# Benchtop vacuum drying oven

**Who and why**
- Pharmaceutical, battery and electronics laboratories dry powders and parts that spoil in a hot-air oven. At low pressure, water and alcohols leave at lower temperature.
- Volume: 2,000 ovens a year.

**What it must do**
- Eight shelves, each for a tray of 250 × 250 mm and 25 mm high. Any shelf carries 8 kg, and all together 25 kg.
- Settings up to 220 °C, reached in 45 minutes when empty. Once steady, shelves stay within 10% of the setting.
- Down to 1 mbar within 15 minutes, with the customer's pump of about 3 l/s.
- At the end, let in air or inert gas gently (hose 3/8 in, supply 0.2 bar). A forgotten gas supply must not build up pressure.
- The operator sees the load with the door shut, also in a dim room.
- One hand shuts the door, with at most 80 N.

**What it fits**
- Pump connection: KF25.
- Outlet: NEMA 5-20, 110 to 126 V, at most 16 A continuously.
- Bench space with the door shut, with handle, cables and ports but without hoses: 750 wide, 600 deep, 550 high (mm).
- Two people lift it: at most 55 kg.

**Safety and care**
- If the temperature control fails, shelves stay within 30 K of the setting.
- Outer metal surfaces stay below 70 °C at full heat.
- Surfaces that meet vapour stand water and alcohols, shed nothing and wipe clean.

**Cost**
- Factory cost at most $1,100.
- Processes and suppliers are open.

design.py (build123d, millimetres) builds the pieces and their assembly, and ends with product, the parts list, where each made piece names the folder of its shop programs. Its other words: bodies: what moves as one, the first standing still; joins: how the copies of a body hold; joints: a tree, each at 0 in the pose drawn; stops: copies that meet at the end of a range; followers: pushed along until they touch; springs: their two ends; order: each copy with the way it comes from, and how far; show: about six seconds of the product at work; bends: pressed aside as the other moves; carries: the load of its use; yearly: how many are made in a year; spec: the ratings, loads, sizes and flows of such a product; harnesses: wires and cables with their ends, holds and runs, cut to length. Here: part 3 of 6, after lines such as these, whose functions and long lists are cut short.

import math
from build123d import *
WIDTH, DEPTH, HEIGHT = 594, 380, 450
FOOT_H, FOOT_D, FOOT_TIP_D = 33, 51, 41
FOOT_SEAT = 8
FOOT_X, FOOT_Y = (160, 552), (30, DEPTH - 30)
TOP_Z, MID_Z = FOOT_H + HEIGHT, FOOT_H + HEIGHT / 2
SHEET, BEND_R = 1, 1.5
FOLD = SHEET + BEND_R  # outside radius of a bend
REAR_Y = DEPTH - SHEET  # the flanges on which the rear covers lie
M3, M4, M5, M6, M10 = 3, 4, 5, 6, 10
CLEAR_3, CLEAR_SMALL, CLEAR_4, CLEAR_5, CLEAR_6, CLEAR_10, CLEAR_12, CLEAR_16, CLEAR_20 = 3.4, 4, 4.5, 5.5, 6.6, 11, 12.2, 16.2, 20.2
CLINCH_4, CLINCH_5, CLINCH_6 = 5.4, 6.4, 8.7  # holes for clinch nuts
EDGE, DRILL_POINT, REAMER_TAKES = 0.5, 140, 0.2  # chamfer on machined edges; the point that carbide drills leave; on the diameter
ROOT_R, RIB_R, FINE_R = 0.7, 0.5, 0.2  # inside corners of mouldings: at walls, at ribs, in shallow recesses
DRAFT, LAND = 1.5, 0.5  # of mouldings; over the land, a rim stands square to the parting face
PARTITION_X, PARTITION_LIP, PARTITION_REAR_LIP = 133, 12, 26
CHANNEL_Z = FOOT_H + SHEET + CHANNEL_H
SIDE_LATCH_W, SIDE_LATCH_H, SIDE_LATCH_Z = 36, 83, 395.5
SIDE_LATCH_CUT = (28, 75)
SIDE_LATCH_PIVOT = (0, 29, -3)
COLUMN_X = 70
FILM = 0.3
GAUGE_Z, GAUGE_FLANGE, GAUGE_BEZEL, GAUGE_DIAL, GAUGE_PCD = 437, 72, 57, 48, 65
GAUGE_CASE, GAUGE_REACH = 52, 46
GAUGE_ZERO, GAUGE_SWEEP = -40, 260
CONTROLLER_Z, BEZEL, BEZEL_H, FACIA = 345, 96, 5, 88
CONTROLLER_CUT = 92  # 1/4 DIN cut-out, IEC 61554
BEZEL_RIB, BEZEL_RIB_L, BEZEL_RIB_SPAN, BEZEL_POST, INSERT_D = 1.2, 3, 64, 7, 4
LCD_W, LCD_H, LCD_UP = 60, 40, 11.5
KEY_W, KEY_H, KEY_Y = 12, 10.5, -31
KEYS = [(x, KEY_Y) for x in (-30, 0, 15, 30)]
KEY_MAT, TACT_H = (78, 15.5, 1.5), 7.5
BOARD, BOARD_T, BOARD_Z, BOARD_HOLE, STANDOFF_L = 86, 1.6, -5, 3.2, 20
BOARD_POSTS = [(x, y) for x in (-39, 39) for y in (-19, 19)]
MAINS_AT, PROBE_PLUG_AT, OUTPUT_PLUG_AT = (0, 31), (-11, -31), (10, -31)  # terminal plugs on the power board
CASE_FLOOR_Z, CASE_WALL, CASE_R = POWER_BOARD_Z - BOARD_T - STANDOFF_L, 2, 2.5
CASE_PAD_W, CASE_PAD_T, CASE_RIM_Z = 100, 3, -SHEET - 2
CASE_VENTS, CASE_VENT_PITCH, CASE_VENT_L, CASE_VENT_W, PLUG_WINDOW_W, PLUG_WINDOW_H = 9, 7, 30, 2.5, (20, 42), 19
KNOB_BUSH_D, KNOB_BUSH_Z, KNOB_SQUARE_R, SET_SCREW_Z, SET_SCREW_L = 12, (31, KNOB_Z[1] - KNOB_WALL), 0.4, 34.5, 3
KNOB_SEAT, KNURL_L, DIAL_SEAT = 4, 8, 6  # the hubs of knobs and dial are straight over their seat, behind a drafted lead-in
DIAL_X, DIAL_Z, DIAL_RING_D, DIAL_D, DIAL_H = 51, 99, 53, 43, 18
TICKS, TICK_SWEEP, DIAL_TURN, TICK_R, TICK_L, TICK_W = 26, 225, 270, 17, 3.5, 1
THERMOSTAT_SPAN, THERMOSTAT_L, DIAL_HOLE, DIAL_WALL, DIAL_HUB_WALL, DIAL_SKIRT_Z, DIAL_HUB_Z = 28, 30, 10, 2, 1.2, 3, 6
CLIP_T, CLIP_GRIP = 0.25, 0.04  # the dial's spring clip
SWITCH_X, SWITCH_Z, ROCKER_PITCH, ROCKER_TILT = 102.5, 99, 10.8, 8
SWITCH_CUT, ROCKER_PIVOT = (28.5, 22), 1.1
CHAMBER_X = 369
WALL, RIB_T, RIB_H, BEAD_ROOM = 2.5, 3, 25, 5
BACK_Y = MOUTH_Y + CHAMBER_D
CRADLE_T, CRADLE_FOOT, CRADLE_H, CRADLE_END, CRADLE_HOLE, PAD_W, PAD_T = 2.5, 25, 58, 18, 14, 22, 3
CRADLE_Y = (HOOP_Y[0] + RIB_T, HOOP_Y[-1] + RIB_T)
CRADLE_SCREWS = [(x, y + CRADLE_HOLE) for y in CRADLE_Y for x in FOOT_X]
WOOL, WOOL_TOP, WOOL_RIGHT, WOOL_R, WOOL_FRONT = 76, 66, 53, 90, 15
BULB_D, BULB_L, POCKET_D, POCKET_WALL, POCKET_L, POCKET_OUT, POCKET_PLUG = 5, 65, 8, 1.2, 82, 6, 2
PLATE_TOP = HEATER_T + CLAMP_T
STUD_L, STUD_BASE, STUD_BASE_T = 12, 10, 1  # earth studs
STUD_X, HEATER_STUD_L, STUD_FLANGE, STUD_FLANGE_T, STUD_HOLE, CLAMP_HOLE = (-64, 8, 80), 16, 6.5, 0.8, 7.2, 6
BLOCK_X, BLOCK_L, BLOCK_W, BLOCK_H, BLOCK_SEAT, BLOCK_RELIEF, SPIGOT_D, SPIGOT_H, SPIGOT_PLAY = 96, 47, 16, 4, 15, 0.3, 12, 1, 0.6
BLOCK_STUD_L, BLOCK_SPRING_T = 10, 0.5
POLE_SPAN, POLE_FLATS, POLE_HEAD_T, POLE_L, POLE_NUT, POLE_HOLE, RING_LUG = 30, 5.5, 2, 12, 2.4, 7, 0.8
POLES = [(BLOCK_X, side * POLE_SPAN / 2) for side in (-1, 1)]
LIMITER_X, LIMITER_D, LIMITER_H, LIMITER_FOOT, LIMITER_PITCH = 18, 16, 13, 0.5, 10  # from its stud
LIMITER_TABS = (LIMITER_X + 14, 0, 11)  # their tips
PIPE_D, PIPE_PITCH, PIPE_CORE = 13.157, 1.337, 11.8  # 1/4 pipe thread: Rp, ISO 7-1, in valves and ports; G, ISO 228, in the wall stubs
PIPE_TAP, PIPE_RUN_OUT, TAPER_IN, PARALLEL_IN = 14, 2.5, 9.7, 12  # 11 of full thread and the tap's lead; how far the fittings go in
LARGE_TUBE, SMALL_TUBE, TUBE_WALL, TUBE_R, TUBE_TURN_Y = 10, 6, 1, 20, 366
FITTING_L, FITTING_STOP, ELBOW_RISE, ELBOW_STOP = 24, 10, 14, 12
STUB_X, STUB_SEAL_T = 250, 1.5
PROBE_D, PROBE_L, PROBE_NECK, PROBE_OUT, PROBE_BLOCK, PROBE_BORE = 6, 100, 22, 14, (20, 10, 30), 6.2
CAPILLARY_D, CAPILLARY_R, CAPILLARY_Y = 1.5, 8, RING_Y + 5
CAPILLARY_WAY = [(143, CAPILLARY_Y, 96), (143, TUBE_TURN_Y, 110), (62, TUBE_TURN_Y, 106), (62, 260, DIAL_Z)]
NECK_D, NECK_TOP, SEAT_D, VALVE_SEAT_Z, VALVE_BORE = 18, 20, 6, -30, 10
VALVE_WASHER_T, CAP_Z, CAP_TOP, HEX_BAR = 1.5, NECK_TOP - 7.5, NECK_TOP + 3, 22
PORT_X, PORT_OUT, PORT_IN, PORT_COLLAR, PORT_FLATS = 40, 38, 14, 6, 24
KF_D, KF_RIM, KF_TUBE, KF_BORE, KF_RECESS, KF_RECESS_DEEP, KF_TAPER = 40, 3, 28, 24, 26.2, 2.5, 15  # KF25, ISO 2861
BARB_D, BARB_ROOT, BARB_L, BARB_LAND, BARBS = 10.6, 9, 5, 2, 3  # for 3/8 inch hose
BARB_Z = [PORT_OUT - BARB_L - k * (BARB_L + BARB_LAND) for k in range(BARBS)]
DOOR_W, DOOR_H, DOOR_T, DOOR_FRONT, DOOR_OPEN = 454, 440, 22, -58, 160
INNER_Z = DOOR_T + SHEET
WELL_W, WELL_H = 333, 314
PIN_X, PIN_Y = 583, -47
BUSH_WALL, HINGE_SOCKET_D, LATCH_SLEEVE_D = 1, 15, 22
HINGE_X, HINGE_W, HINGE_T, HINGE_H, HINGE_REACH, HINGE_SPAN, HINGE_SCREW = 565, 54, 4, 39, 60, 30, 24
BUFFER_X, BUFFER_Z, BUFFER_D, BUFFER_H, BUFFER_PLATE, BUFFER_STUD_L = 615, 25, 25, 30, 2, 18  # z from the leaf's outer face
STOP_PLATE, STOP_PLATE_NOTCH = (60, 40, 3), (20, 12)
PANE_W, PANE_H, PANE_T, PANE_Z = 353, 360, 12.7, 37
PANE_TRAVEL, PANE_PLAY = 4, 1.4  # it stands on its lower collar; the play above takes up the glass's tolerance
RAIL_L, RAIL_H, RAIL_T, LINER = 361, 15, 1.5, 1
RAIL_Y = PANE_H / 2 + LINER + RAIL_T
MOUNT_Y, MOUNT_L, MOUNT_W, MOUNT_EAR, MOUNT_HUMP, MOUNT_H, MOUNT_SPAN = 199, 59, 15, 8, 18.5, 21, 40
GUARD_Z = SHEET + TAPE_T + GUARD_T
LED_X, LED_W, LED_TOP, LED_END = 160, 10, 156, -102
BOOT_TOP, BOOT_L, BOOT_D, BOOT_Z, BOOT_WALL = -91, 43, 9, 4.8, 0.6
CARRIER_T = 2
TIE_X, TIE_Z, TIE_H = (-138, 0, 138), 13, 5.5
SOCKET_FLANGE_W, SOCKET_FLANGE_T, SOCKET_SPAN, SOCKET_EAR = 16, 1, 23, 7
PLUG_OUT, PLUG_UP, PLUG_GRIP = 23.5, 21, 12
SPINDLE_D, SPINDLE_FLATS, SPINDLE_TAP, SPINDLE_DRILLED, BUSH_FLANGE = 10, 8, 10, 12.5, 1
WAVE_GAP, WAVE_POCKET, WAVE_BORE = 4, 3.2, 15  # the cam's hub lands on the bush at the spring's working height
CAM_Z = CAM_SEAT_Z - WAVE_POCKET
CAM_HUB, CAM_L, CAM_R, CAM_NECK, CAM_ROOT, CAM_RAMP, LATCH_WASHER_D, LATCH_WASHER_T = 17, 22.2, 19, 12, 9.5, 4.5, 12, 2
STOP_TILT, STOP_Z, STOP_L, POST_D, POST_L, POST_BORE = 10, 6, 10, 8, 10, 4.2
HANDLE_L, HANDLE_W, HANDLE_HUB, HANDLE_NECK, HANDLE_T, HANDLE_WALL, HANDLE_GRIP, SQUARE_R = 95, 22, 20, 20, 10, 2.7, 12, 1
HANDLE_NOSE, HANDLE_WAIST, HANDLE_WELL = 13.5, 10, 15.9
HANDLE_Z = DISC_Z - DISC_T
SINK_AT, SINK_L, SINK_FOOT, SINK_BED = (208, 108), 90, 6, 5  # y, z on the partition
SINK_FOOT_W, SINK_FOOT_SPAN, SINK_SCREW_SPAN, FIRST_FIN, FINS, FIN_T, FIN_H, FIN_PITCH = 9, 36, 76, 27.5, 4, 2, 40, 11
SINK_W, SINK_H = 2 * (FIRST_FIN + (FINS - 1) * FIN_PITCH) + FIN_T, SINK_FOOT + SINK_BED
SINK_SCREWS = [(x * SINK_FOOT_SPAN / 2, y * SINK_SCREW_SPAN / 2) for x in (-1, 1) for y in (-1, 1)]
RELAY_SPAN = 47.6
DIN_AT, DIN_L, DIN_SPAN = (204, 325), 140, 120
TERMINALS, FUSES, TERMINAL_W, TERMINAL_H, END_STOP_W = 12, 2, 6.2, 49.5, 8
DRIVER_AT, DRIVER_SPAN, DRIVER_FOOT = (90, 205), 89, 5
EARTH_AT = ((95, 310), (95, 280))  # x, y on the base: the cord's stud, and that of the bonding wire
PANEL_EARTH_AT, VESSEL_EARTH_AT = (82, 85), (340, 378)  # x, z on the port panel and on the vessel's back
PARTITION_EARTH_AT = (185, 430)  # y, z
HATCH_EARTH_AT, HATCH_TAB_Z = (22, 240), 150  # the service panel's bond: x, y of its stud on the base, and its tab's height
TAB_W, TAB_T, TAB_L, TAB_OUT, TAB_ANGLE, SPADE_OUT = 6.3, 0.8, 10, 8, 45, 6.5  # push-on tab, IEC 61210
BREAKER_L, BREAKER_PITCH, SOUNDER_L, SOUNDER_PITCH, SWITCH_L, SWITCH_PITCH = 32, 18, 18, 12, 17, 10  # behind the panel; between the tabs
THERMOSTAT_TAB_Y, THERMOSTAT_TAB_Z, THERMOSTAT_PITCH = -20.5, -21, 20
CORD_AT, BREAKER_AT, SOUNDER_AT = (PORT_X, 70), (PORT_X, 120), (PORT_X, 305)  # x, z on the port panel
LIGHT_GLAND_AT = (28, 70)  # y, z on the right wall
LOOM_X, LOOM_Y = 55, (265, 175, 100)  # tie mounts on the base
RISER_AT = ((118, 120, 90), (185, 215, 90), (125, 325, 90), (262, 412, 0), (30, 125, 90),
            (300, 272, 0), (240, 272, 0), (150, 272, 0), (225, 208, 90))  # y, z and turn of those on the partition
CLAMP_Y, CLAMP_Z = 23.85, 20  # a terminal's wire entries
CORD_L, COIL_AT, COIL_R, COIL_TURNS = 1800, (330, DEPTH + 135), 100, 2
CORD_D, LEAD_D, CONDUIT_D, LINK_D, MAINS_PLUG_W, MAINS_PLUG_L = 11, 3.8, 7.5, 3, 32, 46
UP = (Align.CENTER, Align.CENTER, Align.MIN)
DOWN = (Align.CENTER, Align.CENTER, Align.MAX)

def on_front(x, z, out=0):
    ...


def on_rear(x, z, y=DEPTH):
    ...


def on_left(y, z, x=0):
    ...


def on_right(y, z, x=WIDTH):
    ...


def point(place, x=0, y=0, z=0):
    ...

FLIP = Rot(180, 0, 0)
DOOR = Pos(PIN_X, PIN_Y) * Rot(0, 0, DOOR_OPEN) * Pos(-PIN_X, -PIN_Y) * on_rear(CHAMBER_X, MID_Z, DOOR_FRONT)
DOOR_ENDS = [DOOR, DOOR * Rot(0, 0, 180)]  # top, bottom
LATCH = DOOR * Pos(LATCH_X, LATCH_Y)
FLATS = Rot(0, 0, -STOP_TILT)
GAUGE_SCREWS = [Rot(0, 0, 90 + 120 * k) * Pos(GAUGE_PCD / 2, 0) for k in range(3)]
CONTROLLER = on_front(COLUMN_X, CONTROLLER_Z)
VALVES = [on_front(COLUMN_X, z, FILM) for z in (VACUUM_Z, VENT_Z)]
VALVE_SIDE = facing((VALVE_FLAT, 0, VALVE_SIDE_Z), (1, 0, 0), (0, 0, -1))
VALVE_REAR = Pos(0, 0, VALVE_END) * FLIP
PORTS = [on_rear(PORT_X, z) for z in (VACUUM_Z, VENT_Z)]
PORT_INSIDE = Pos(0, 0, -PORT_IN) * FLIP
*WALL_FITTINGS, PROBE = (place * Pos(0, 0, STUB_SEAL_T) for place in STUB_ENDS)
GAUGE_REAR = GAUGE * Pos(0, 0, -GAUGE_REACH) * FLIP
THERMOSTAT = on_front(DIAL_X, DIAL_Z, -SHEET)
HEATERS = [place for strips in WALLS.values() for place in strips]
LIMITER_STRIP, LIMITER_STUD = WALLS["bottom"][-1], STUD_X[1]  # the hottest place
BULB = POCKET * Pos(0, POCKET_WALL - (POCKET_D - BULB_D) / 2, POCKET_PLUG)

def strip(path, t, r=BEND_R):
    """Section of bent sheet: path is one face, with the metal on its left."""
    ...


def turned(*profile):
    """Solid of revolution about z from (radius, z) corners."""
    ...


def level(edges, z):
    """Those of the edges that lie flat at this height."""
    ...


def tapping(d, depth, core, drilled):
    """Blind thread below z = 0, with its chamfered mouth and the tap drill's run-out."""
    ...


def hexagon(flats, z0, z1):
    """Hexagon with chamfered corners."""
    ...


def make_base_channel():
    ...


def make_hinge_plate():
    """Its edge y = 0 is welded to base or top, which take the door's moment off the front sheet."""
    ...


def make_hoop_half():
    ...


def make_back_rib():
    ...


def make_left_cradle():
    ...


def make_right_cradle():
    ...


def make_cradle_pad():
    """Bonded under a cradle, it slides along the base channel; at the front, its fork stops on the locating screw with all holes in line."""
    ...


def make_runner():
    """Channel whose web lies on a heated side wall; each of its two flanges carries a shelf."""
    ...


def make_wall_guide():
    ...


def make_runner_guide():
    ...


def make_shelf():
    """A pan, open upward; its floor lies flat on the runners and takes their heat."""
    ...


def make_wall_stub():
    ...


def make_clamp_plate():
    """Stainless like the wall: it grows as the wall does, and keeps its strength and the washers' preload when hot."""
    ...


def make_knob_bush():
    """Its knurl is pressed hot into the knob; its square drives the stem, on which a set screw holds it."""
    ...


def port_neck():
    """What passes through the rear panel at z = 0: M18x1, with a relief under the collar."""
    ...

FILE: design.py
def make_vacuum_port():
    """KF25 flange, ISO 2861, on a bulkhead neck with Rp 1/4 inside."""
    rim, tube, recess, bore = KF_D / 2, KF_TUBE / 2, KF_RECESS / 2, KF_BORE / 2
    back, floor = PORT_OUT - KF_RIM - (rim - tube) * math.tan(math.radians(KF_TAPER)), PORT_OUT - KF_RECESS_DEEP
    with BuildPart() as port:
        add(turned((0, 0), (tube, 0), (tube, back), (rim, PORT_OUT - KF_RIM), (rim, PORT_OUT), (recess, PORT_OUT), (recess, floor), (bore, floor),
                   (bore, 12), (PIPE_CORE / 2, PORT_COLLAR), (0, PORT_COLLAR)))
        with GridLocations(PORT_FLATS + 10, 0, 2, 1):
            Box(10, KF_TUBE, PORT_COLLAR, align=UP, mode=Mode.SUBTRACT)  # spanner flats
        add(port_neck())
        Hole(PIPE_CORE / 2)
        add(PORT_INSIDE * tapping(PIPE_D, PIPE_TAP, PIPE_CORE, PORT_IN), mode=Mode.SUBTRACT)
    return port.part


def make_vent_port():
    """Hose barb on a bulkhead neck with Rp 1/4 inside."""
    root, crest = BARB_ROOT / 2, BARB_D / 2
    barbs = [corner for z in reversed(BARB_Z) for corner in ((root, z), (crest, z), (crest, z + EDGE), (root, z + BARB_L))]
    with BuildPart() as port:
        add(hexagon(HEX_BAR, 0, PORT_COLLAR))
        add(turned((0, PORT_COLLAR), (crest, PORT_COLLAR), (crest, BARB_Z[-1] - BARB_LAND - BARB_L), (root, BARB_Z[-1] - BARB_LAND), *barbs, (0, PORT_OUT)))
        add(port_neck())
        Hole(SEAT_D / 2)
        add(PORT_INSIDE * tapping(PIPE_D, PIPE_TAP, PIPE_CORE, PIPE_TAP + PIPE_RUN_OUT), mode=Mode.SUBTRACT)
    return port.part


def tube(d, *corners):
    with BuildPart() as bent:
        with BuildLine() as centre:
            FilletPolyline(*corners, radius=TUBE_R)
        with BuildSketch(Plane(corners[0], z_dir=Vector(corners[1]) - Vector(corners[0]))):
            Circle(d / 2)
            Circle(d / 2 - TUBE_WALL, mode=Mode.SUBTRACT)
        sweep(path=centre.wire())
    return bent.part


def chamber_run(stub, end):
    """Corners of a tube that leaves a wall stub, turns behind the partition and runs forward."""
    start = tuple(point(stub, z=FITTING_STOP))
    return [start, (start[0], TUBE_TURN_Y, start[2]), (end[0], TUBE_TURN_Y, end[2]), tuple(end)]


def port_run(valve, port):
    """Corners of a tube from a valve to its port, with an offset that takes up tolerance."""
    start, end = tuple(point(valve * VALVE_REAR, z=FITTING_STOP)), tuple(point(port * PORT_INSIDE, z=FITTING_STOP))
    return [start, (start[0], DEPTH / 2, start[2]), (end[0], DEPTH / 2 + 2 * (COLUMN_X - PORT_X), end[2]), end]


VACUUM_RUN, VENT_RUN = (chamber_run(stub, point(valve * VALVE_SIDE, ELBOW_STOP, 0, ELBOW_RISE)) for stub, valve in zip(WALL_FITTINGS, VALVES))
GAUGE_RUN = chamber_run(WALL_FITTINGS[2], point(GAUGE_REAR, z=FITTING_STOP))
PUMP_RUN, GAS_RUN = (port_run(valve, port) for valve, port in zip(VALVES, PORTS))


def make_vacuum_tube():
    return tube(LARGE_TUBE, *VACUUM_RUN)


def make_vent_tube():
    return tube(SMALL_TUBE, *VENT_RUN)


def make_gauge_tube():
    return tube(SMALL_TUBE, *GAUGE_RUN)


def make_pump_tube():
    return tube(LARGE_TUBE, *PUMP_RUN)


def make_gas_tube():
    return tube(SMALL_TUBE, *GAS_RUN)


# Controller and dial

def controller_windows():
    with BuildSketch() as windows:
        with Locations((0, LCD_UP)):
            RectangleRounded(LCD_W, LCD_H, 1.5)
        with Locations(*KEYS):
            RectangleRounded(KEY_W + 0.6, KEY_H + 0.6, 2.3)
    return windows.sketch


def make_controller_bezel():
    """Seats on the cabinet at z = 0; eight ribs centre it in the cut-out, four posts carry the boards."""
    under, inside = BEZEL_H / 2, CONTROLLER_CUT - 0.6
    with BuildPart() as bezel:
        with BuildSketch(Plane.XY.offset(LAND)) as outline:
            RectangleRounded(BEZEL, BEZEL, 2.5)
        extrude(amount=BEZEL_H - LAND, taper=2)
        extrude(outline.sketch, amount=-LAND)
        chamfer(bezel.edges().group_by(Axis.Z)[-1], 1.2)
        with BuildSketch():
            RectangleRounded(inside, inside, 1)
        extrude(amount=under, taper=2, mode=Mode.SUBTRACT)
        with BuildSketch(Plane.XY.offset(under)):  # ribs that hold the keypad's mat on the board
            with Locations((0, KEY_Y)):
                with GridLocations(0, KEY_H + 4, 1, 2):
                    SlotOverall(KEY_MAT[0] - 10, BEZEL_RIB + 0.2)
        extrude(amount=BOARD_Z + KEY_MAT[2] - under, taper=1)
        with Locations(*[(x, y, BOARD_Z) for x, y in BOARD_POSTS]):
            Cone(BEZEL_POST / 2, BEZEL_POST / 2 + 0.1, under - BOARD_Z, align=UP)
        fillet(level(bezel.edges(), under), RIB_R)
        with Locations(*[(x, y, BOARD_Z) for x, y in BOARD_POSTS]):
            Cone(INSERT_D / 2 + 0.01, INSERT_D / 2 - 0.07, under - BOARD_Z + 0.5, align=UP, mode=Mode.SUBTRACT)
        fillet(bezel.edges(Select.LAST).group_by(Axis.Z)[-1], RIB_R)
        with BuildSketch(Plane.XY.offset(under)):
            with PolarLocations(CONTROLLER_CUT / 2 - 0.1, 4):
                with GridLocations(0, BEZEL_RIB_SPAN, 1, 2):
                    Rectangle(BEZEL_RIB_L, BEZEL_RIB, align=(Align.MAX, Align.CENTER))
        extrude(amount=-under - SHEET, taper=1)
        with BuildSketch(Plane.XY.offset(BEZEL_H)):
            RectangleRounded(FACIA + 0.4, FACIA + 0.4, 1.2)
        extrude(amount=-FILM, mode=Mode.SUBTRACT)
        fillet(level(bezel.edges(), BEZEL_H - FILM), FINE_R)
        extrude(controller_windows(), amount=BEZEL_H, mode=Mode.SUBTRACT)
    return bezel.part


def make_controller_facia():
    with BuildPart() as facia:
        with BuildSketch():
            RectangleRounded(FACIA, FACIA, 1)
            add(controller_windows(), mode=Mode.SUBTRACT)
        extrude(amount=FILM)
    return facia.part


def make_keypad():
    """Four rubber keys on one mat, which lies on the display board at z = 0; each stands on a tact switch and hangs in a thin web."""
    with BuildPart() as keypad:
        with BuildSketch():
            with Locations((0, KEY_Y)):
                RectangleRounded(*KEY_MAT[:2], 1.5)
        extrude(amount=KEY_MAT[2])
        with BuildSketch():
            with Locations(*KEYS):
                RectangleRounded(KEY_W, KEY_H, 2)
        extrude(amount=BEZEL_H + 0.5 - BOARD_Z)
        fillet(keypad.edges().group_by(Axis.Z)[-1], 0.5)
        for grown, deep in ((1.5, 0.8), (-3, TACT_H)):
            with BuildSketch():
                with Locations(*KEYS):
                    RectangleRounded(KEY_W + grown, KEY_H + grown, 2 + grown / 2)
            extrude(amount=deep, mode=Mode.SUBTRACT)
    return keypad.part


def controller_board():
    with BuildPart() as board:
        with BuildSketch():
            RectangleRounded(BOARD, BOARD, 2)
        extrude(amount=BOARD_T)
        with Locations(*BOARD_POSTS):
            Hole(BOARD_HOLE / 2)
    return board.part


def make_display_board():
    return controller_board()


def make_power_board():
    return controller_board()


def make_controller_case():
    """Screwed on from behind, its rim clamps a foam pad and the cabinet's wall against the bezel; air rises through the slots and windows of its floor."""
    deep = CASE_RIM_Z - CASE_FLOOR_Z
    with BuildPart() as case:
        with BuildSketch(Plane.XY.offset(-LAND)) as outline:
            RectangleRounded(BEZEL, BEZEL, CASE_R + CASE_WALL)
        extrude(amount=LAND - deep - CASE_WALL, taper=DRAFT)
        extrude(outline.sketch, amount=LAND)
        fillet(case.edges().group_by(Axis.Z)[0], ROOT_R + CASE_WALL)
        with BuildSketch():
            RectangleRounded(BEZEL - 2 * CASE_WALL, BEZEL - 2 * CASE_WALL, CASE_R)
        extrude(amount=-deep, taper=DRAFT, mode=Mode.SUBTRACT)
        fillet(level(case.edges(), -deep), ROOT_R)
        with Locations(*[(x, y, -deep) for x, y in BOARD_POSTS]):
            Hole(CLEAR_3 / 2)
        with BuildSketch(Plane.XY.offset(-deep)):
            for (_, y), width in zip((MAINS_AT, PROBE_PLUG_AT), PLUG_WINDOW_W):
                with Locations((0, y)):
                    RectangleRounded(width, PLUG_WINDOW_H, CASE_WALL)
            with GridLocations(CASE_VENT_PITCH, 0, CASE_VENTS, 1):
                SlotOverall(CASE_VENT_L, CASE_VENT_W, rotation=90)
        extrude(amount=-CASE_WALL, mode=Mode.SUBTRACT)
    return case.part


def make_case_pad():
    """Squeezed by a third, it keeps the controller tight over the tolerances of mouldings, boards and paint."""
    with BuildPart() as pad:
        with BuildSketch():
            RectangleRounded(CASE_PAD_W, CASE_PAD_W, 3)
            RectangleRounded(CONTROLLER_CUT, CONTROLLER_CUT, CASE_R, mode=Mode.SUBTRACT)
        extrude(amount=CASE_PAD_T)
    return pad.part


def make_dial_ring():
    r, inner, hole = DIAL_RING_D / 2, DIAL_D / 2 + 0.5, DIAL_HOLE / 2
    with BuildPart() as ring:
        add(turned((hole, 0), (r, 0), (r - 0.1, 2), (inner + 1.5, 5), (inner + 0.1, 5), (inner, DIAL_WALL), (hole, DIAL_WALL)))
        fillet(ring.edges().sort_by_distance((0, inner, DIAL_WALL))[0], ROOT_R)
        with GridLocations(THERMOSTAT_SPAN, 0, 2, 1):
            Hole(CLEAR_4 / 2)
        with Locations((0, r - 2, 3)):
            Box(0.8, 6, 3, align=UP, mode=Mode.SUBTRACT)  # index mark
    return ring.part


def spindle_section(play=0):
    """The thermostat's spindle: 6 across, 4.6 over its flat."""
    with BuildSketch() as section:
        Circle(3 + play)
        with Locations((0, 1.6 + play)):
            Rectangle(8, 4, align=(Align.CENTER, Align.MIN), mode=Mode.SUBTRACT)
    return section.sketch


def make_dial():
    r, roof = DIAL_D / 2, DIAL_H - DIAL_WALL
    with BuildPart() as dial:
        add(turned((0, roof), (r - DIAL_WALL - 0.6, roof), (r - DIAL_WALL, DIAL_SKIRT_Z), (r, DIAL_SKIRT_Z), (r, DIAL_SKIRT_Z + LAND),
                   (r - 0.7, DIAL_H), (0, DIAL_H)))
        fillet(dial.edges().group_by(Axis.Z)[-1], 2)
        with BuildSketch(Plane.XY.offset(roof)) as hub:  # it follows the spindle's flat
            add(spindle_section(CLIP_T + DIAL_HUB_WALL + 0.2))
            fillet(hub.vertices().group_by(Axis.Y)[-1], 1.5)
        extrude(amount=DIAL_HUB_Z - roof, taper=1)
        fillet(level(dial.edges(), roof), ROOT_R)
        seat = Pos(0, 0, roof - DIAL_SEAT) * spindle_section(CLIP_T - CLIP_GRIP)
        extrude(seat, amount=DIAL_SEAT, mode=Mode.SUBTRACT)
        fillet(level(dial.edges(Select.LAST), roof), FINE_R)
        loft([spindle_section(2 * CLIP_T), seat], mode=Mode.SUBTRACT)
        for count, start in ((TICKS, -TICK_SWEEP / 2), (1, TICK_SWEEP / 2 - DIAL_TURN)):  # half-round ticks, one for each 10 K, and one for off
            with Locations((0, 0, DIAL_H)), PolarLocations(TICK_R, count, start, TICK_SWEEP, endpoint=True):
                Cylinder(TICK_W / 2, TICK_L, rotation=(0, -90, 0), mode=Mode.SUBTRACT)
    return dial.part


def make_heat_sink():
    """Black extrusion, held off the partition by two feet; its upright fins stand open to the louvres on both sides of the relay. 1.6 K/W for 16 W."""
    with BuildPart() as sink:
        with BuildSketch(Plane.XZ) as section:
            with Locations((0, SINK_H)):
                Rectangle(SINK_W, SINK_BED, align=(Align.CENTER, Align.MAX))
                with Locations(*[(side * (FIRST_FIN + k * FIN_PITCH), 0) for side in (-1, 1) for k in range(FINS)]):
                    Rectangle(FIN_T, FIN_H, align=(Align.CENTER, Align.MIN))
            with GridLocations(SINK_FOOT_SPAN, 0, 2, 1):
                Rectangle(SINK_FOOT_W, SINK_FOOT, align=(Align.CENTER, Align.MIN))
            fillet(section.vertices(), 0.8)
        extrude(amount=SINK_L / 2, both=True)
        with Locations(*SINK_SCREWS):
            Hole(CLEAR_4 / 2)
        with GridLocations(0, RELAY_SPAN, 1, 2):
            Hole(M4 / 2)
    return sink.part


# Standard parts

CAP_HEADS = {3: (5.5, 2.5), 5: (8.5, 4), 6: (10, 5)}  # head, key
PAN_HEADS = {2.2: (4.2, 1.8), 2.9: (5.5, 2.4), 3: (5.6, 2.4), 3.5: (6.6, 2.9), 4: (8, 3.1), 4.2: (8, 3.4), 6: (12, 4.6)}  # across, high
CLINCH_NUTS = {4: (CLINCH_4, 7.9, 2), 5: (CLINCH_5, 8.7, 2), 6: (CLINCH_6, 11, 4)}  # shank, body, height


def make_ring(bore, outside, height):
    with BuildPart() as ring:
        Cylinder(outside / 2, height, align=UP)
        Hole(bore / 2)
    return ring.part


def make_cap_screw(d, length):
    head, key = CAP_HEADS[d]
    with BuildPart() as screw:
        Cylinder(head / 2, d, align=UP)
        chamfer(screw.edges().group_by(Axis.Z)[-1], d / 10)
        Cylinder(d / 2, length, align=DOWN)
        with BuildSketch(Plane.XY.offset(d)):
            RegularPolygon(key / 2, 6, major_radius=False)
        extrude(amount=-0.55 * d, mode=Mode.SUBTRACT)
    return screw.part


def make_pan_screw(d, length, pointed=False):
    head, high = PAN_HEADS[d]
    with BuildPart() as screw:
        Cylinder(head / 2, high, align=UP)
        fillet(screw.edges().group_by(Axis.Z)[-1], 0.58 * high)
        tip = 0.8 * d if pointed else 0.12 * d
        add(turned((0, 0), (d / 2, 0), (d / 2, tip - length), (0.1 * d if pointed else 0.38 * d, -length), (0, -length)))
        with BuildSketch(Plane.XY.offset(high)):
            Rectangle(0.52 * head, 0.12 * head)
            Rectangle(0.12 * head, 0.52 * head)
        extrude(amount=-0.55 * high, mode=Mode.SUBTRACT)
    return screw.part


def make_nut(d, flats, height):
    with BuildPart() as nut:
        add(hexagon(flats, 0, height))
        Hole(d / 2)
    return nut.part


def make_clinch_nut(d):
    shank, body, height = CLINCH_NUTS[d]
    return turned((d / 2, -0.9), (shank / 2, -0.9), (shank / 2, 0), (body / 2, 0), (body / 2, height), (d / 2, height))


def make_insert():
    return turned((M3 / 2, 0), (INSERT_D / 2, 0), (INSERT_D / 2, -4), (M3 / 2, -4))


def make_weld_stud():
    return turned((0, 0), (STUD_BASE / 2, 0), (STUD_BASE / 2, STUD_BASE_T), (M4 / 2, STUD_BASE_T), (M4 / 2, STUD_L), (0, STUD_L))


def make_heater_stud():
    """Capacitor-discharge stud M5, ISO 13918 PT: it leaves the wall tight, and its polished side unmarked."""
    return turned((0, 0), (STUD_FLANGE / 2, 0), (STUD_FLANGE / 2, STUD_FLANGE_T), (M5 / 2, STUD_FLANGE_T), (M5 / 2, HEATER_STUD_L), (0, HEATER_STUD_L))


def make_block_stud():
    """Self-clinching stud; its head lies flush in the sheet's far face, z = 0."""
    with BuildPart() as stud:
        Cylinder(M3 / 2, BLOCK_STUD_L, align=UP)
    return stud.part


def make_set_screw():
    with BuildPart() as screw:
        Cylinder(M3 / 2, SET_SCREW_L, align=DOWN)
        with BuildSketch():
            RegularPolygon(0.75, 6, major_radius=False)
        extrude(amount=-1.2, mode=Mode.SUBTRACT)
    return screw.part


def make_dial_clip():
    """Slit D-shaped spring: it grips the spindle, and its barbs bite into the dial's hub."""
    with BuildPart() as clip:
        with BuildSketch():
            add(spindle_section(CLIP_T))
            add(spindle_section(-CLIP_GRIP), mode=Mode.SUBTRACT)
            Rectangle(0.6, DIAL_HOLE, align=(Align.CENTER, Align.MAX), mode=Mode.SUBTRACT)
        extrude(amount=DIAL_SEAT - FINE_R)
    return clip.part


def make_earth_tab():
    """Its foot is spot-welded on z = 0, its blade rises toward -y."""
    tip = Vector(TAB_L, 0).rotate(Axis.Z, 180 - TAB_ANGLE)
    with BuildPart() as tab:
        extrude(Plane.YZ * strip([tip, (0, 0), (TAB_L, 0)], TAB_T, TAB_T), amount=TAB_W / 2, both=True)
    return tab.part

def make_heater_pole():
    """Hexagon bolt M3; the ribbon's tail is spot-welded on its head."""
    with BuildPart() as pole:
        add(hexagon(POLE_FLATS, 0, POLE_HEAD_T))
        Cylinder(M3 / 2, POLE_L, align=DOWN)
    return pole.part


def make_wave_washer():
    """Its friction holds the handle where it is left."""
    return make_ring(11.5, 14.5, WAVE_GAP)


def make_flanged_bush(bore, flange, length):
    end = BUSH_FLANGE - length
    return turned((bore / 2, end), (bore / 2 + BUSH_WALL, end), (bore / 2 + BUSH_WALL, 0), (flange / 2, 0), (flange / 2, BUSH_FLANGE), (bore / 2, BUSH_FLANGE))


def make_stem_ring():
    with BuildPart() as ring:
        Torus(VALVE_BORE / 2 - 0.6, 0.75)
    return ring.part


def make_standoff():
    with BuildPart() as standoff:
        add(hexagon(5.5, 0, STANDOFF_L))
        Cylinder(1.5, 6, align=DOWN)
        with Locations((0, 0, STANDOFF_L)):
            Hole(1.5, 7)
    return standoff.part


def make_grommet(hole, bore, panel):
    r, lip = hole / 2, hole / 2 + 1.5
    return turned((bore / 2, 1.5), (lip, 1.5), (lip, 0), (r, 0), (r, -panel), (lip, -panel), (lip, -panel - 1.5), (bore / 2, -panel - 1.5))


def make_hole_plug():
    r = HANDLE_WELL / 2
    with BuildPart() as plug:
        add(turned((0, 0), (r - 1, 0), (r - 1, -4), (r - 0.4, -4), (r, -2.5), (r, 0), (r + 0.8, 0), (r + 0.8, 1.2), (0, 1.2)))
        fillet(plug.edges().group_by(Axis.Z)[-1], 1)
    return plug.part


def make_gland(thread, flats, height, cable):
    r = 0.48 * flats
    with BuildPart() as gland:
        add(turned((0, -8), (thread / 2, -8), (thread / 2, 0.3 * height), (r, 0.3 * height), (r, 0.8 * height), (0.75 * r, height), (0, height)))
        add(hexagon(flats, 0, 0.2 * height))
        add(hexagon(flats, 0.28 * height, 0.68 * height))
        Hole(cable / 2)
    return gland.part


def make_foot():
    with BuildPart() as foot:
        Cone(FOOT_TIP_D / 2, FOOT_D / 2 + 0.5, FOOT_H, align=DOWN)
        fillet(foot.edges().group_by(Axis.Z)[0], 2)
        with Locations(Pos(0, 0, -FOOT_H) * FLIP):
            CounterBoreHole(3.2, 7.5, FOOT_H - FOOT_SEAT)
    return foot.part


# Bought units

def make_door_buffer():
    """Rubber, bonded on the plate of its stud at z = 0."""
    with BuildPart() as buffer:
        Cylinder(BUFFER_D / 2, BUFFER_H, align=UP)
        fillet(buffer.edges().group_by(Axis.Z)[-1], 2)
    return buffer.part


def make_buffer_stud():
    return turned((0, -BUFFER_STUD_L), (M6 / 2, -BUFFER_STUD_L), (M6 / 2, 0), (BUFFER_D / 2, 0), (BUFFER_D / 2, BUFFER_PLATE), (0, BUFFER_PLATE))


def ferrule_end(d):
    """Body, ferrules and nut of a compression fitting; the tube stops on z = 0."""
    with BuildPart() as end:
        Cylinder(d / 2 + 2.5, 4, align=DOWN)
        add(hexagon(19 if d == LARGE_TUBE else 14, 0, FITTING_L - FITTING_STOP))
        Cylinder(d / 2, FITTING_L, align=UP, mode=Mode.SUBTRACT)
    return end.part


def make_connector(d):
    with BuildPart() as fitting:
        with Locations((0, 0, 1)):
            Cylinder(PIPE_D / 2, TAPER_IN + 1, align=DOWN)
        add(hexagon(17 if d == LARGE_TUBE else 14, 1, 7))
        with Locations((0, 0, FITTING_STOP)):
            add(ferrule_end(d))
        Hole(d / 2 - TUBE_WALL)
    return fitting.part


def make_wall_connector(d):
    """Parallel thread; its shoulder, z = 0, seals on a copper ring."""
    with BuildPart() as fitting:
        Cylinder(PIPE_D / 2, PARALLEL_IN, align=DOWN)
        add(hexagon(19, 0, 7))
        with Locations((0, 0, FITTING_STOP)):
            add(ferrule_end(d))
        Hole(d / 2 - TUBE_WALL)
    return fitting.part


def make_gauge_connector():
    with BuildPart() as fitting:
        add(hexagon(19, -10, 7))
        Cylinder(PIPE_D / 2, 10, align=DOWN, mode=Mode.SUBTRACT)
        with Locations((0, 0, FITTING_STOP)):
            add(ferrule_end(SMALL_TUBE))
        Hole(SMALL_TUBE / 2 - TUBE_WALL)
    return fitting.part


def make_elbow(d):
    bore = d / 2 - TUBE_WALL
    with BuildPart() as elbow:
        with Locations((0, 0, -TAPER_IN)):
            Cylinder(PIPE_D / 2, TAPER_IN + ELBOW_RISE, align=UP)
        with Locations((0, 0, ELBOW_RISE)):
            Box(17, 16, 16)
        with Locations(on_right(0, ELBOW_RISE, ELBOW_STOP)):
            add(ferrule_end(d))
            Cylinder(bore, ELBOW_STOP + bore, align=DOWN, mode=Mode.SUBTRACT)
        with Locations((0, 0, ELBOW_RISE)):
            Cylinder(bore - 0.2, ELBOW_RISE + TAPER_IN, align=DOWN, mode=Mode.SUBTRACT)
    return elbow.part


def make_probe():
    with BuildPart() as probe:
        add(turned((0, -PROBE_L), (PROBE_D / 2, -PROBE_L), (PROBE_D / 2, -PARALLEL_IN), (PIPE_D / 2, -PARALLEL_IN), (PIPE_D / 2, 1), (3.5, 1),
                   (3.5, PROBE_NECK), (0, PROBE_NECK)))
        add(hexagon(17, 0, 7))
    return probe.part


def make_gauge_case():
    with BuildPart() as case:
        Cylinder(GAUGE_BEZEL / 2, 8, align=UP)
        fillet(case.edges().group_by(Axis.Z)[-1], 3)
        Cylinder(GAUGE_FLANGE / 2, SHEET, align=UP)
        with Locations(*GAUGE_SCREWS):
            Hole(CLEAR_3 / 2)
        Cylinder(GAUGE_CASE / 2, 26, align=DOWN)
        Box(14, 14, GAUGE_REACH - 12, align=DOWN)
        Cylinder(PIPE_D / 2, GAUGE_REACH, align=DOWN)
        with Locations((0, 0, 2.5)):
            Cylinder(GAUGE_DIAL / 2, 6, align=UP, mode=Mode.SUBTRACT)
        Cylinder(0.75, 5, align=UP)  # the pointer's arbor
        with Locations((0, 0, -GAUGE_REACH)):
            Cylinder(1.5, 18, align=UP, mode=Mode.SUBTRACT)
    return case.part


def make_gauge_dial():
    r = GAUGE_DIAL / 2
    with BuildPart() as dial:
        add(make_ring(3, GAUGE_DIAL, 0.5))
        with BuildSketch():
            with PolarLocations(r - 5.5, 61, GAUGE_ZERO, GAUGE_SWEEP, endpoint=True):
                Rectangle(2, 0.25)
            with PolarLocations(r - 6, 7, GAUGE_ZERO, GAUGE_SWEEP, endpoint=True):
                Rectangle(4, 0.6)
        extrude(amount=0.5, mode=Mode.SUBTRACT)
        with Locations((-4.5, -15, 0.5), (4.5, -15, 0.5)):
            Cone(1.8, 1.2, 0.6, align=UP)  # the dial's screws
    return dial.part


def make_gauge_pointer():
    with BuildPart() as pointer:
        with BuildSketch():
            Polygon((21, -0.2), (21, 0.2), (-4, 1), (-9, 3), (-9, -3), (-4, -1), align=None)
            Circle(2.2)
            Circle(0.78, mode=Mode.SUBTRACT)
        extrude(amount=1)
    return pointer.part


def make_gauge_window():
    with BuildPart() as window:
        Cylinder(GAUGE_DIAL / 2, 2, align=UP)
    return window.part


def make_display():
    """Two-line LCD on its backlight, standing on the display board at z = 0."""
    with BuildPart() as display:
        Box(LCD_W + 6, LCD_H + 6, BEZEL_H / 2 - BOARD_Z - 0.2, align=UP)
        with BuildSketch():
            RectangleRounded(LCD_W - 0.4, LCD_H - 0.4, 1.5)
        extrude(amount=BEZEL_H - FILM - BOARD_Z)
    return display.part


def make_thermostat():
    with BuildPart() as body:
        Box(44, 36, 27, align=DOWN)
        fillet(body.edges().filter_by(Axis.Z), 3)
        Cylinder(12, THERMOSTAT_L, align=DOWN)  # over the diaphragm
        with Locations((0, THERMOSTAT_TAB_Y, THERMOSTAT_TAB_Z)), GridLocations(THERMOSTAT_PITCH, 0, 2, 1):
            Box(11, 5, 6, align=(Align.CENTER, Align.MIN, Align.CENTER))
            Box(TAB_W, TAB_OUT, TAB_T, align=(Align.CENTER, Align.MAX, Align.CENTER))
        with GridLocations(THERMOSTAT_SPAN, 0, 2, 1):
            Hole(2, 6.5)
        Hole(3.53, 8)
    return body.part


def make_thermostat_spindle():
    with BuildPart() as spindle:
        extrude(Pos(0, 0, 5) * spindle_section(), amount=DIAL_H - DIAL_WALL - 4)
        with Locations((0, 0, -8)):
            Cylinder(3.5, 13, align=UP)
    return spindle.part


def make_thermostat_bulb():
    with BuildPart() as bulb:
        Cylinder(BULB_D / 2, BULB_L, align=UP)
        chamfer(bulb.edges().filter_by(GeomType.CIRCLE), 1)
    return bulb.part


def make_thermostat_capillary():
    """From the bulb along the vessel's back, under the insulation, and through the partition's lowest notch."""
    start, end = tuple(point(BULB, z=BULB_L)), tuple(point(THERMOSTAT, z=-THERMOSTAT_L))
    with BuildPart() as capillary:
        with BuildLine() as centre:
            FilletPolyline(start, (start[0], CAPILLARY_Y, start[2]), *CAPILLARY_WAY, (end[0], DEPTH / 2, end[2]), end, radius=CAPILLARY_R)
        with BuildSketch(Plane(start, z_dir=(0, 1, 0))):
            Circle(CAPILLARY_D / 2)
        sweep(path=centre.wire())
    return capillary.part


def make_floor_limiter():
    """Its foot lies on a clamp plate, z = 0, under the nut of a stud; the leads are spot-welded on its tabs."""
    with BuildPart() as limiter:
        with BuildSketch():
            SlotCenterPoint((LIMITER_X / 2, 0), (0, 0), LIMITER_D)
        extrude(amount=LIMITER_FOOT)
        Hole(CLEAR_5 / 2)
        with Locations((LIMITER_X, 0)):
            Cylinder(LIMITER_D / 2, LIMITER_H, align=UP)
        with Locations(LIMITER_TABS), GridLocations(0, LIMITER_PITCH, 1, 2):
            Box(LIMITER_TABS[0] - LIMITER_X, 4.8, 0.5, align=(Align.MAX, Align.CENTER, Align.CENTER))
    return limiter.part


def make_switch_housing():
    end = SWITCH_CUT[0] / 2
    with BuildPart() as housing:
        Box(31.5, 25.5, 2.2, align=UP)
        chamfer(housing.edges().group_by(Axis.Z)[-1], 0.6)
        Box(SWITCH_CUT[0] - 0.3, SWITCH_CUT[1] - 0.3, SWITCH_L, align=DOWN)
        with BuildSketch(Plane.XZ):  # snap wedges
            Polygon((end - 0.2, -FILM - SHEET), (end - 0.2, -11), (end + 0.6, -FILM - SHEET), align=None)
            mirror(about=Plane.YZ)
        extrude(amount=5, both=True)
        with Locations((0, 0, -5)):
            with GridLocations(0, ROCKER_PITCH, 1, 2):
                Box(21.6, 8.8, 8, align=UP, mode=Mode.SUBTRACT)
        with Locations(on_front(0, ROCKER_PIVOT)):
            Cylinder(0.8, SWITCH_CUT[1])  # the rockers' axle
        with Locations((0, 0, -SWITCH_L)), GridLocations(SWITCH_PITCH, ROCKER_PITCH, 3, 2):
            Box(TAB_T, TAB_W, TAB_OUT, align=DOWN)
    return housing.part


def make_rocker():
    r = 10.5
    with BuildPart() as rocker:
        with BuildSketch(Plane.XZ):
            Circle(r)
            Polygon((-r, -3), (r, -3), (r, 4), (0, 2.5), (-r, 4), align=None, mode=Mode.INTERSECT)
            Circle(0.83, mode=Mode.SUBTRACT)
        extrude(amount=4.25, both=True)
    return rocker.part


def make_side_latch_housing():
    w, h = SIDE_LATCH_CUT[0] / 2 - 0.15, SIDE_LATCH_CUT[1] / 2 - 0.15
    with BuildPart() as housing:
        with BuildSketch():
            RectangleRounded(SIDE_LATCH_W, SIDE_LATCH_H, 3)
        extrude(amount=2.5)
        chamfer(housing.edges().group_by(Axis.Z)[-1], 1)
        with BuildSketch(Plane.YZ):
            Polygon((-h, 0), (4 - h, -13), (h, -13), (h, 0), align=None)
        extrude(amount=w, both=True)
        with BuildSketch(Plane.XZ.offset(15)):  # snap wedges
            Polygon((w, -SHEET), (w, -9), (w + 0.7, -SHEET), align=None)
            mirror(about=Plane.YZ)
        extrude(amount=8, both=True)
        with BuildSketch(Plane.YZ):  # room for lever and pawl
            Polygon((-17, 3), (-17, -9), (24, -9), (24, -13), (h, -13), (h, -2), (36, -2), (36, 3), align=None)
        extrude(amount=10, both=True, mode=Mode.SUBTRACT)
        with BuildSketch(Plane.YZ):  # release button
            Polygon((-32, 2.5), (-19, 2.5), (-30, 5.5), align=None)
        extrude(amount=9, both=True)
        with Locations(Pos(*SIDE_LATCH_PIVOT) * Rot(0, 90, 0)):
            Cylinder(1.5, 22)
    return housing.part


def make_side_latch_lever():
    pawl = -2 * SHEET
    with BuildPart() as lever:
        with BuildSketch(Plane.YZ):
            Polygon((-16.5, 3), (-16.5, 0), (25, 0), (25, -6.5), (33, -6.5), (35, pawl - 2), (49, pawl - 2), (49, pawl), (33, pawl), (32, 3), align=None)
            with Locations(SIDE_LATCH_PIVOT[1:]):
                Circle(1.55, mode=Mode.SUBTRACT)
        extrude(amount=9.8, both=True)
    return lever.part


def make_light_socket():
    """Its oval flange lies on the door's edge, z = 0."""
    with BuildPart() as socket:
        with BuildSketch():
            Circle(SOCKET_FLANGE_W / 2)
            SlotCenterToCenter(SOCKET_SPAN, SOCKET_EAR, rotation=90)
        extrude(amount=SOCKET_FLANGE_T)
        add(turned((0, -7.5), (6, -7.5), (6, 8.5), (4.8, 8.5), (4.8, 0), (0, 0)))
        with GridLocations(0, SOCKET_SPAN, 1, 2):
            Hole(1.2)
    return socket.part


def make_light_plug():
    """Angled plug; the door's edge is z = 0, the cable leaves along +y."""
    with BuildPart() as plug:
        with Locations((0, 0, 9)):
            Cylinder(6, PLUG_OUT, align=UP)
        mitre = Plane((0, 0, PLUG_OUT), z_dir=(0, 1, 1))
        split(bisect_by=mitre, keep=Keep.BOTTOM)
        mirror(about=mitre)
        with BuildSketch(Plane.XY.offset(3.5)):  # coupling ring
            Circle(9)
            with PolarLocations(9, 24):
                Rectangle(0.7, 0.8, mode=Mode.SUBTRACT)
        extrude(amount=6.5)
        Cylinder(6, 9.5 - SHEET, align=UP, mode=Mode.SUBTRACT)
        with Locations((0, 0, SOCKET_FLANGE_T)):
            Cylinder(4.65, 8, align=UP)
        with Locations(on_rear(0, PLUG_OUT, PLUG_UP)):  # saddle clamp, closed on the conduit
            Cylinder(4.8, 9, align=DOWN)
            with Locations((0, 0, -3)):
                Box(14.5, 5, 4.5)
                with GridLocations(11, 0, 2, 1):
                    Cylinder(1.4, 7.4, rotation=(90, 0, 0))
            Hole(CONDUIT_D / 2, PLUG_GRIP)
    return plug.part


def make_led_boot():
    """Glue-lined sleeve, shrunk over the strip's end and the wires that are soldered to it; z = 0 is the outer pane."""
    over = BOOT_TOP - LED_END
    rows = ((0, LED_W + 2, 6, 3.6), (over, LED_W + 2, 6, 3.6), (over + 6, BOOT_D, BOOT_D, BOOT_Z),
            (BOOT_L - 14, BOOT_D, BOOT_D, BOOT_Z), (BOOT_L, 8, 8, BOOT_Z))
    with BuildPart() as boot:
        for wall, mode in ((0, Mode.ADD), (BOOT_WALL, Mode.SUBTRACT)):
            for down, width, height, z in rows:
                with BuildSketch(Plane(on_front(0, z, down))):
                    RectangleRounded(width - 2 * wall, height - 2 * wall, (0.48 if width == height else 0.25) * height - wall)
            loft(ruled=True, mode=mode)
        with Locations((0, 0, 1.1)):  # the glue
            Box(LED_W + 0.9, 3, 5, align=(Align.CENTER, Align.MAX, Align.MIN))
        with Locations((0, 0, CARRIER_T)):
            Box(LED_W, over, BOARD_T, align=(Align.CENTER, Align.MAX, Align.MIN), mode=Mode.SUBTRACT)
    return boot.part


def make_tie_mount():
    with BuildPart() as mount:
        Box(19, 12.5, 2, align=UP)
        with BuildSketch(Plane.XZ):
            Polygon((-7, 2), (7, 2), (4, TIE_H), (-4, TIE_H), align=None)
            with Locations((0, 3)):
                Rectangle(4, 2, mode=Mode.SUBTRACT)
        extrude(amount=2.5, both=True)
    return mount.part


def make_relay():
    """Mains terminals at -x, control terminals at +x."""
    with BuildPart() as relay:
        Box(60, 45, 23, align=UP)
        fillet(relay.edges().filter_by(Axis.Z), 2)
        with BuildSketch(Plane.XY.offset(3)):
            with GridLocations(RELAY_SPAN + 10, 0, 2, 1):
                SlotCenterToCenter(10, 10)
        extrude(amount=20, mode=Mode.SUBTRACT)
        with GridLocations(RELAY_SPAN, 0, 2, 1):
            Hole(CLEAR_4 / 2)
        with Locations((0, 0, 14)):
            with GridLocations(RELAY_SPAN + 6, 25.4, 2, 2):
                Box(17, 11, 9, align=UP, mode=Mode.SUBTRACT)
            with GridLocations(RELAY_SPAN + 1, 25.4, 2, 2):
                Cylinder(3.5, 3.5, align=UP)
    return relay.part


def make_din_rail():
    """Top-hat rail 35 x 7.5, EN 60715."""
    with BuildPart() as rail:
        section = strip([(-17.5, 6.5), (-13.5, 6.5), (-13.5, 0), (13.5, 0), (13.5, 6.5), (17.5, 6.5)], 1, 0.5)
        extrude(Plane.YZ * section, amount=DIN_L / 2, both=True)
        with GridLocations(DIN_SPAN, 0, 2, 1):
            Hole(CLEAR_SMALL / 2)
    return rail.part


def rail_block(width, height):
    """Body of a terminal or end stop; z = 0 is the rail's back."""
    with BuildPart() as block:
        with Locations((0, 0, 2)):
            Box(width, 2 * CLAMP_Y, height - 12.5, align=UP)
            Box(width, 33.4, height - 2, align=UP)
            Box(width, 32, 5.5, align=UP, mode=Mode.SUBTRACT)
        with Locations((0, 0, 7.5)):
            Box(width, 35.2, 1.1, align=DOWN, mode=Mode.SUBTRACT)
        with Locations((0, -9, height), (0, 9, height)):
            Hole(2.2, 6)
    return block.part


def make_end_stop():
    return rail_block(END_STOP_W, 35)


def make_terminal():
    with BuildPart() as terminal:
        add(rail_block(TERMINAL_W, TERMINAL_H))
        with Locations(on_front(0, CLAMP_Z, CLAMP_Y), on_rear(0, CLAMP_Z, CLAMP_Y)):
            Hole(2.4, 10)
        with Locations((0, 0, TERMINAL_H)):
            Hole(1.2, 10)  # for a bridge
    return terminal.part


def make_fuse_terminal():
    """The fuse stands in a pull-out carrier between the bridge's shaft and the upper entry."""
    with BuildPart() as terminal:
        add(make_terminal())
        with Locations((0, CLAMP_Y - 5.5, CLAMP_Z + 10)):
            Box(TERMINAL_W, 11, 30, align=UP)
            Box(TERMINAL_W - 1, 8, 33, align=UP)
            Box(2, 8, 39, align=UP)
    return terminal.part


def make_bridge(ways):
    with BuildPart() as bridge:
        Box(ways * TERMINAL_W - 1.5, 4, 4, align=UP)
        with GridLocations(TERMINAL_W, 0, ways, 1):
            Cylinder(1.215, 9, align=DOWN)
    return bridge.part


def make_led_driver():
    with BuildPart() as case:
        Box(80, 32, 22, align=UP)
        fillet(case.edges().filter_by(Axis.Z), 2)
        with BuildSketch():
            RectangleRounded(98, 19, 3)
            with GridLocations(DRIVER_SPAN + 10, 0, 2, 1):
                SlotCenterToCenter(10, 4, mode=Mode.SUBTRACT)
        extrude(amount=DRIVER_FOOT)
    return case.part


def make_breaker():
    """Push-to-reset breaker; its shoulder lies behind the panel, on z = 0."""
    with BuildPart() as breaker:
        Box(29, 14.5, BREAKER_L, align=DOWN)
        Cylinder(6, 9, align=UP)
        Cylinder(3.5, 14, align=UP)
        with Locations((0, 0, -BREAKER_L)), GridLocations(BREAKER_PITCH, 0, 2, 1):
            Box(TAB_W, TAB_T, TAB_OUT, align=DOWN)
    return breaker.part


def make_sounder():
    """Piezo buzzer; its shoulder lies behind the panel, on z = 0, and it sounds through its threaded nose."""
    with BuildPart() as sounder:
        add(turned((0, -SOUNDER_L), (14, -SOUNDER_L), (14, 0), (10, 0), (10, 8.5), (9.5, 9), (2.5, 9), (2.5, -6), (0, -6)))
        with Locations((0, 0, -SOUNDER_L)), GridLocations(SOUNDER_PITCH, 0, 2, 1):
            Box(2.8, 0.5, TAB_OUT, align=DOWN)
    return sounder.part


def make_mains_plug():
    """Moulded on the cord; its face is z = 0."""
    with BuildPart() as plug:
        for z, side in ((0, MAINS_PLUG_W), (5, MAINS_PLUG_W), (26, 18)):
            with BuildSketch(Plane.XY.offset(z)):
                RectangleRounded(side, side, 0.3 * side)
        loft(ruled=True)
        Cylinder(CORD_D / 2 + 1, MAINS_PLUG_L, align=UP)
        with Locations(*[(0, 0, 29 + 4 * k) for k in range(4)]):
            Cylinder(CORD_D / 2 + 2, 2.4)
    return plug.part


def make_mains_blade():
    """NEMA 5-20P: blades 6.35 x 1.5, the neutral one crosswise, the earth pin 11.9 below them."""
    with BuildPart() as blade:
        Box(1.5, 6.35, 17.5, align=DOWN)
        with Locations(on_right(0, -11.7, 0)):
            Hole(1.6)
    return blade.part


def make_mains_earth_pin():
    return turned((0, 0), (2.375, 0), (2.375, -19), (1, -20.6), (0, -20.6))


# Places of repeated copies

FEET = [Pos(x, y, FOOT_H) for x in FOOT_X for y in FOOT_Y]
CRADLES = [Pos(CHAMBER_X, y, CHANNEL_Z + PAD_T) for y in CRADLE_Y]
PADS = [Pos(x, y, CHANNEL_Z) for x, y in CRADLE_SCREWS]
STUDS = [(heater * Pos(x, 0), PLATE_TOP + LIMITER_FOOT * (heater is LIMITER_STRIP and x == LIMITER_STUD)) for heater in HEATERS for x in STUD_X]  # place, grip
BLOCKS = [heater * Pos(BLOCK_X, 0, PLATE_TOP) for heater in HEATERS]
HEATER_POLES = [heater * Pos(*at) for heater in HEATERS for at in POLES]
MATS = [Pos(sum(FOOT_X) / 2, 45, FOOT_H + SHEET), Pos(CHAMBER_X, WOOL_FRONT, TOP_Z - SHEET) * Rot(0, 180, 0),
        Pos(WIDTH - SHEET, WOOL_FRONT, MID_Z) * Rot(0, -90, 0)]  # floor, roof, right wall
EARTHS = [*(Pos(*at, FOOT_H + SHEET) for at in EARTH_AT), on_front(*PANEL_EARTH_AT, -REAR_Y), on_left(*PARTITION_EARTH_AT, PARTITION_X),
          Pos(*HATCH_EARTH_AT, FOOT_H + SHEET)]
HATCH_TAB = on_right(DEPTH / 2, HATCH_TAB_Z, SHEET)
VESSEL_EARTH = on_rear(*VESSEL_EARTH_AT, BACK_Y + WALL)
POSTS = [CONTROLLER * Pos(*at) for at in BOARD_POSTS]
PANE = DOOR * Pos(0, -PANE_PLAY / 2, PANE_Z)
RAILS = [PANE * Rot(0, 0, turn) * on_front(0, 0, -RAIL_Y) for turn in (0, 180)]
RAIL_ENDS = [rail * Rot(0, 0, turn) * on_left(0, (RAIL_T + BEND_R + RAIL_H) / 2, RAIL_L / 2 - RAIL_T) for rail in RAILS for turn in (0, 180)]
MOUNTS = [end * Pos(0, MOUNT_Y) for end in DOOR_ENDS]
MOUNT_SCREWS = [mount * Pos(side * MOUNT_SPAN / 2, 0, INNER_Z + MOUNT_EAR) for mount in MOUNTS for side in (-1, 1)]
WELL_SIDES = [end * Rot(0, 0, 90) * Pos(0, WELL_W / 2, DOOR_T) for end in DOOR_ENDS]
LIGHTS = [DOOR * Pos(side * LED_X, 0, GUARD_Z) for side in (-1, 1)]
LATCH_SCREWS = [LATCH * Pos(0, 0, HANDLE_Z - HANDLE_GRIP) * FLIP, LATCH * Pos(0, 0, CAM_Z + CAM_L)]
STOP_SCREW = LATCH * FLATS * on_rear(0, CAM_Z + STOP_Z, SPINDLE_FLATS / 2 + STOP_L)
HINGE_PINS = [Pos(PIN_X, PIN_Y, FOOT_H + HINGE_T), Pos(PIN_X, PIN_Y, TOP_Z - HINGE_T) * FLIP]
BUFFERS = [on_front(BUFFER_X, z, HINGE_T) for z in (FOOT_H + BUFFER_Z, TOP_Z - BUFFER_Z)]
STOP_PLATES = [DOOR * Pos(FOLD - DOOR_W / 2, 0, SHEET + STOP_PLATE[2] / 2) * Rot(turn, 0, 0) * Pos(0, FOLD - DOOR_H / 2) for turn in (0, 180)]
BREAKER, SOUNDER = on_rear(*BREAKER_AT, REAR_Y), on_rear(*SOUNDER_AT, REAR_Y)
CORD_GLAND, LIGHT_GLAND = on_rear(*CORD_AT), on_right(*LIGHT_GLAND_AT)
MAINS_PLUG = on_left(COIL_AT[1] + COIL_R, MAINS_PLUG_W / 2, WIDTH - 90)
DOOR_TIES = [DOOR * on_rear(x, TIE_Z, -WELL_H / 2) for x in TIE_X]
BASE_TIES = [Pos(LOOM_X, y, FOOT_H + SHEET) * Rot(0, 0, -90) for y in LOOM_Y]
RISER_TIES = [on_left(y, z, PARTITION_X) * Rot(0, 0, turn) for y, z, turn in RISER_AT]

if __name__ == "__main__":
    foot, channel, hinge_plate = make_foot(), make_base_channel(), make_hinge_plate()
    hoop_half, back_rib, cradle_pad = make_hoop_half(), make_back_rib(), make_cradle_pad()
    left_cradle, right_cradle, clamp_plate, heater_stud, knob_bush = make_left_cradle(), make_right_cradle(), make_clamp_plate(), make_heater_stud(), make_knob_bush()
    runner, wall_guide, runner_guide = make_runner(), make_wall_guide(), make_runner_guide()
    shelf, wall_stub, stub_seal = make_shelf(), make_wall_stub(), make_ring(14, 18, STUB_SEAL_T)
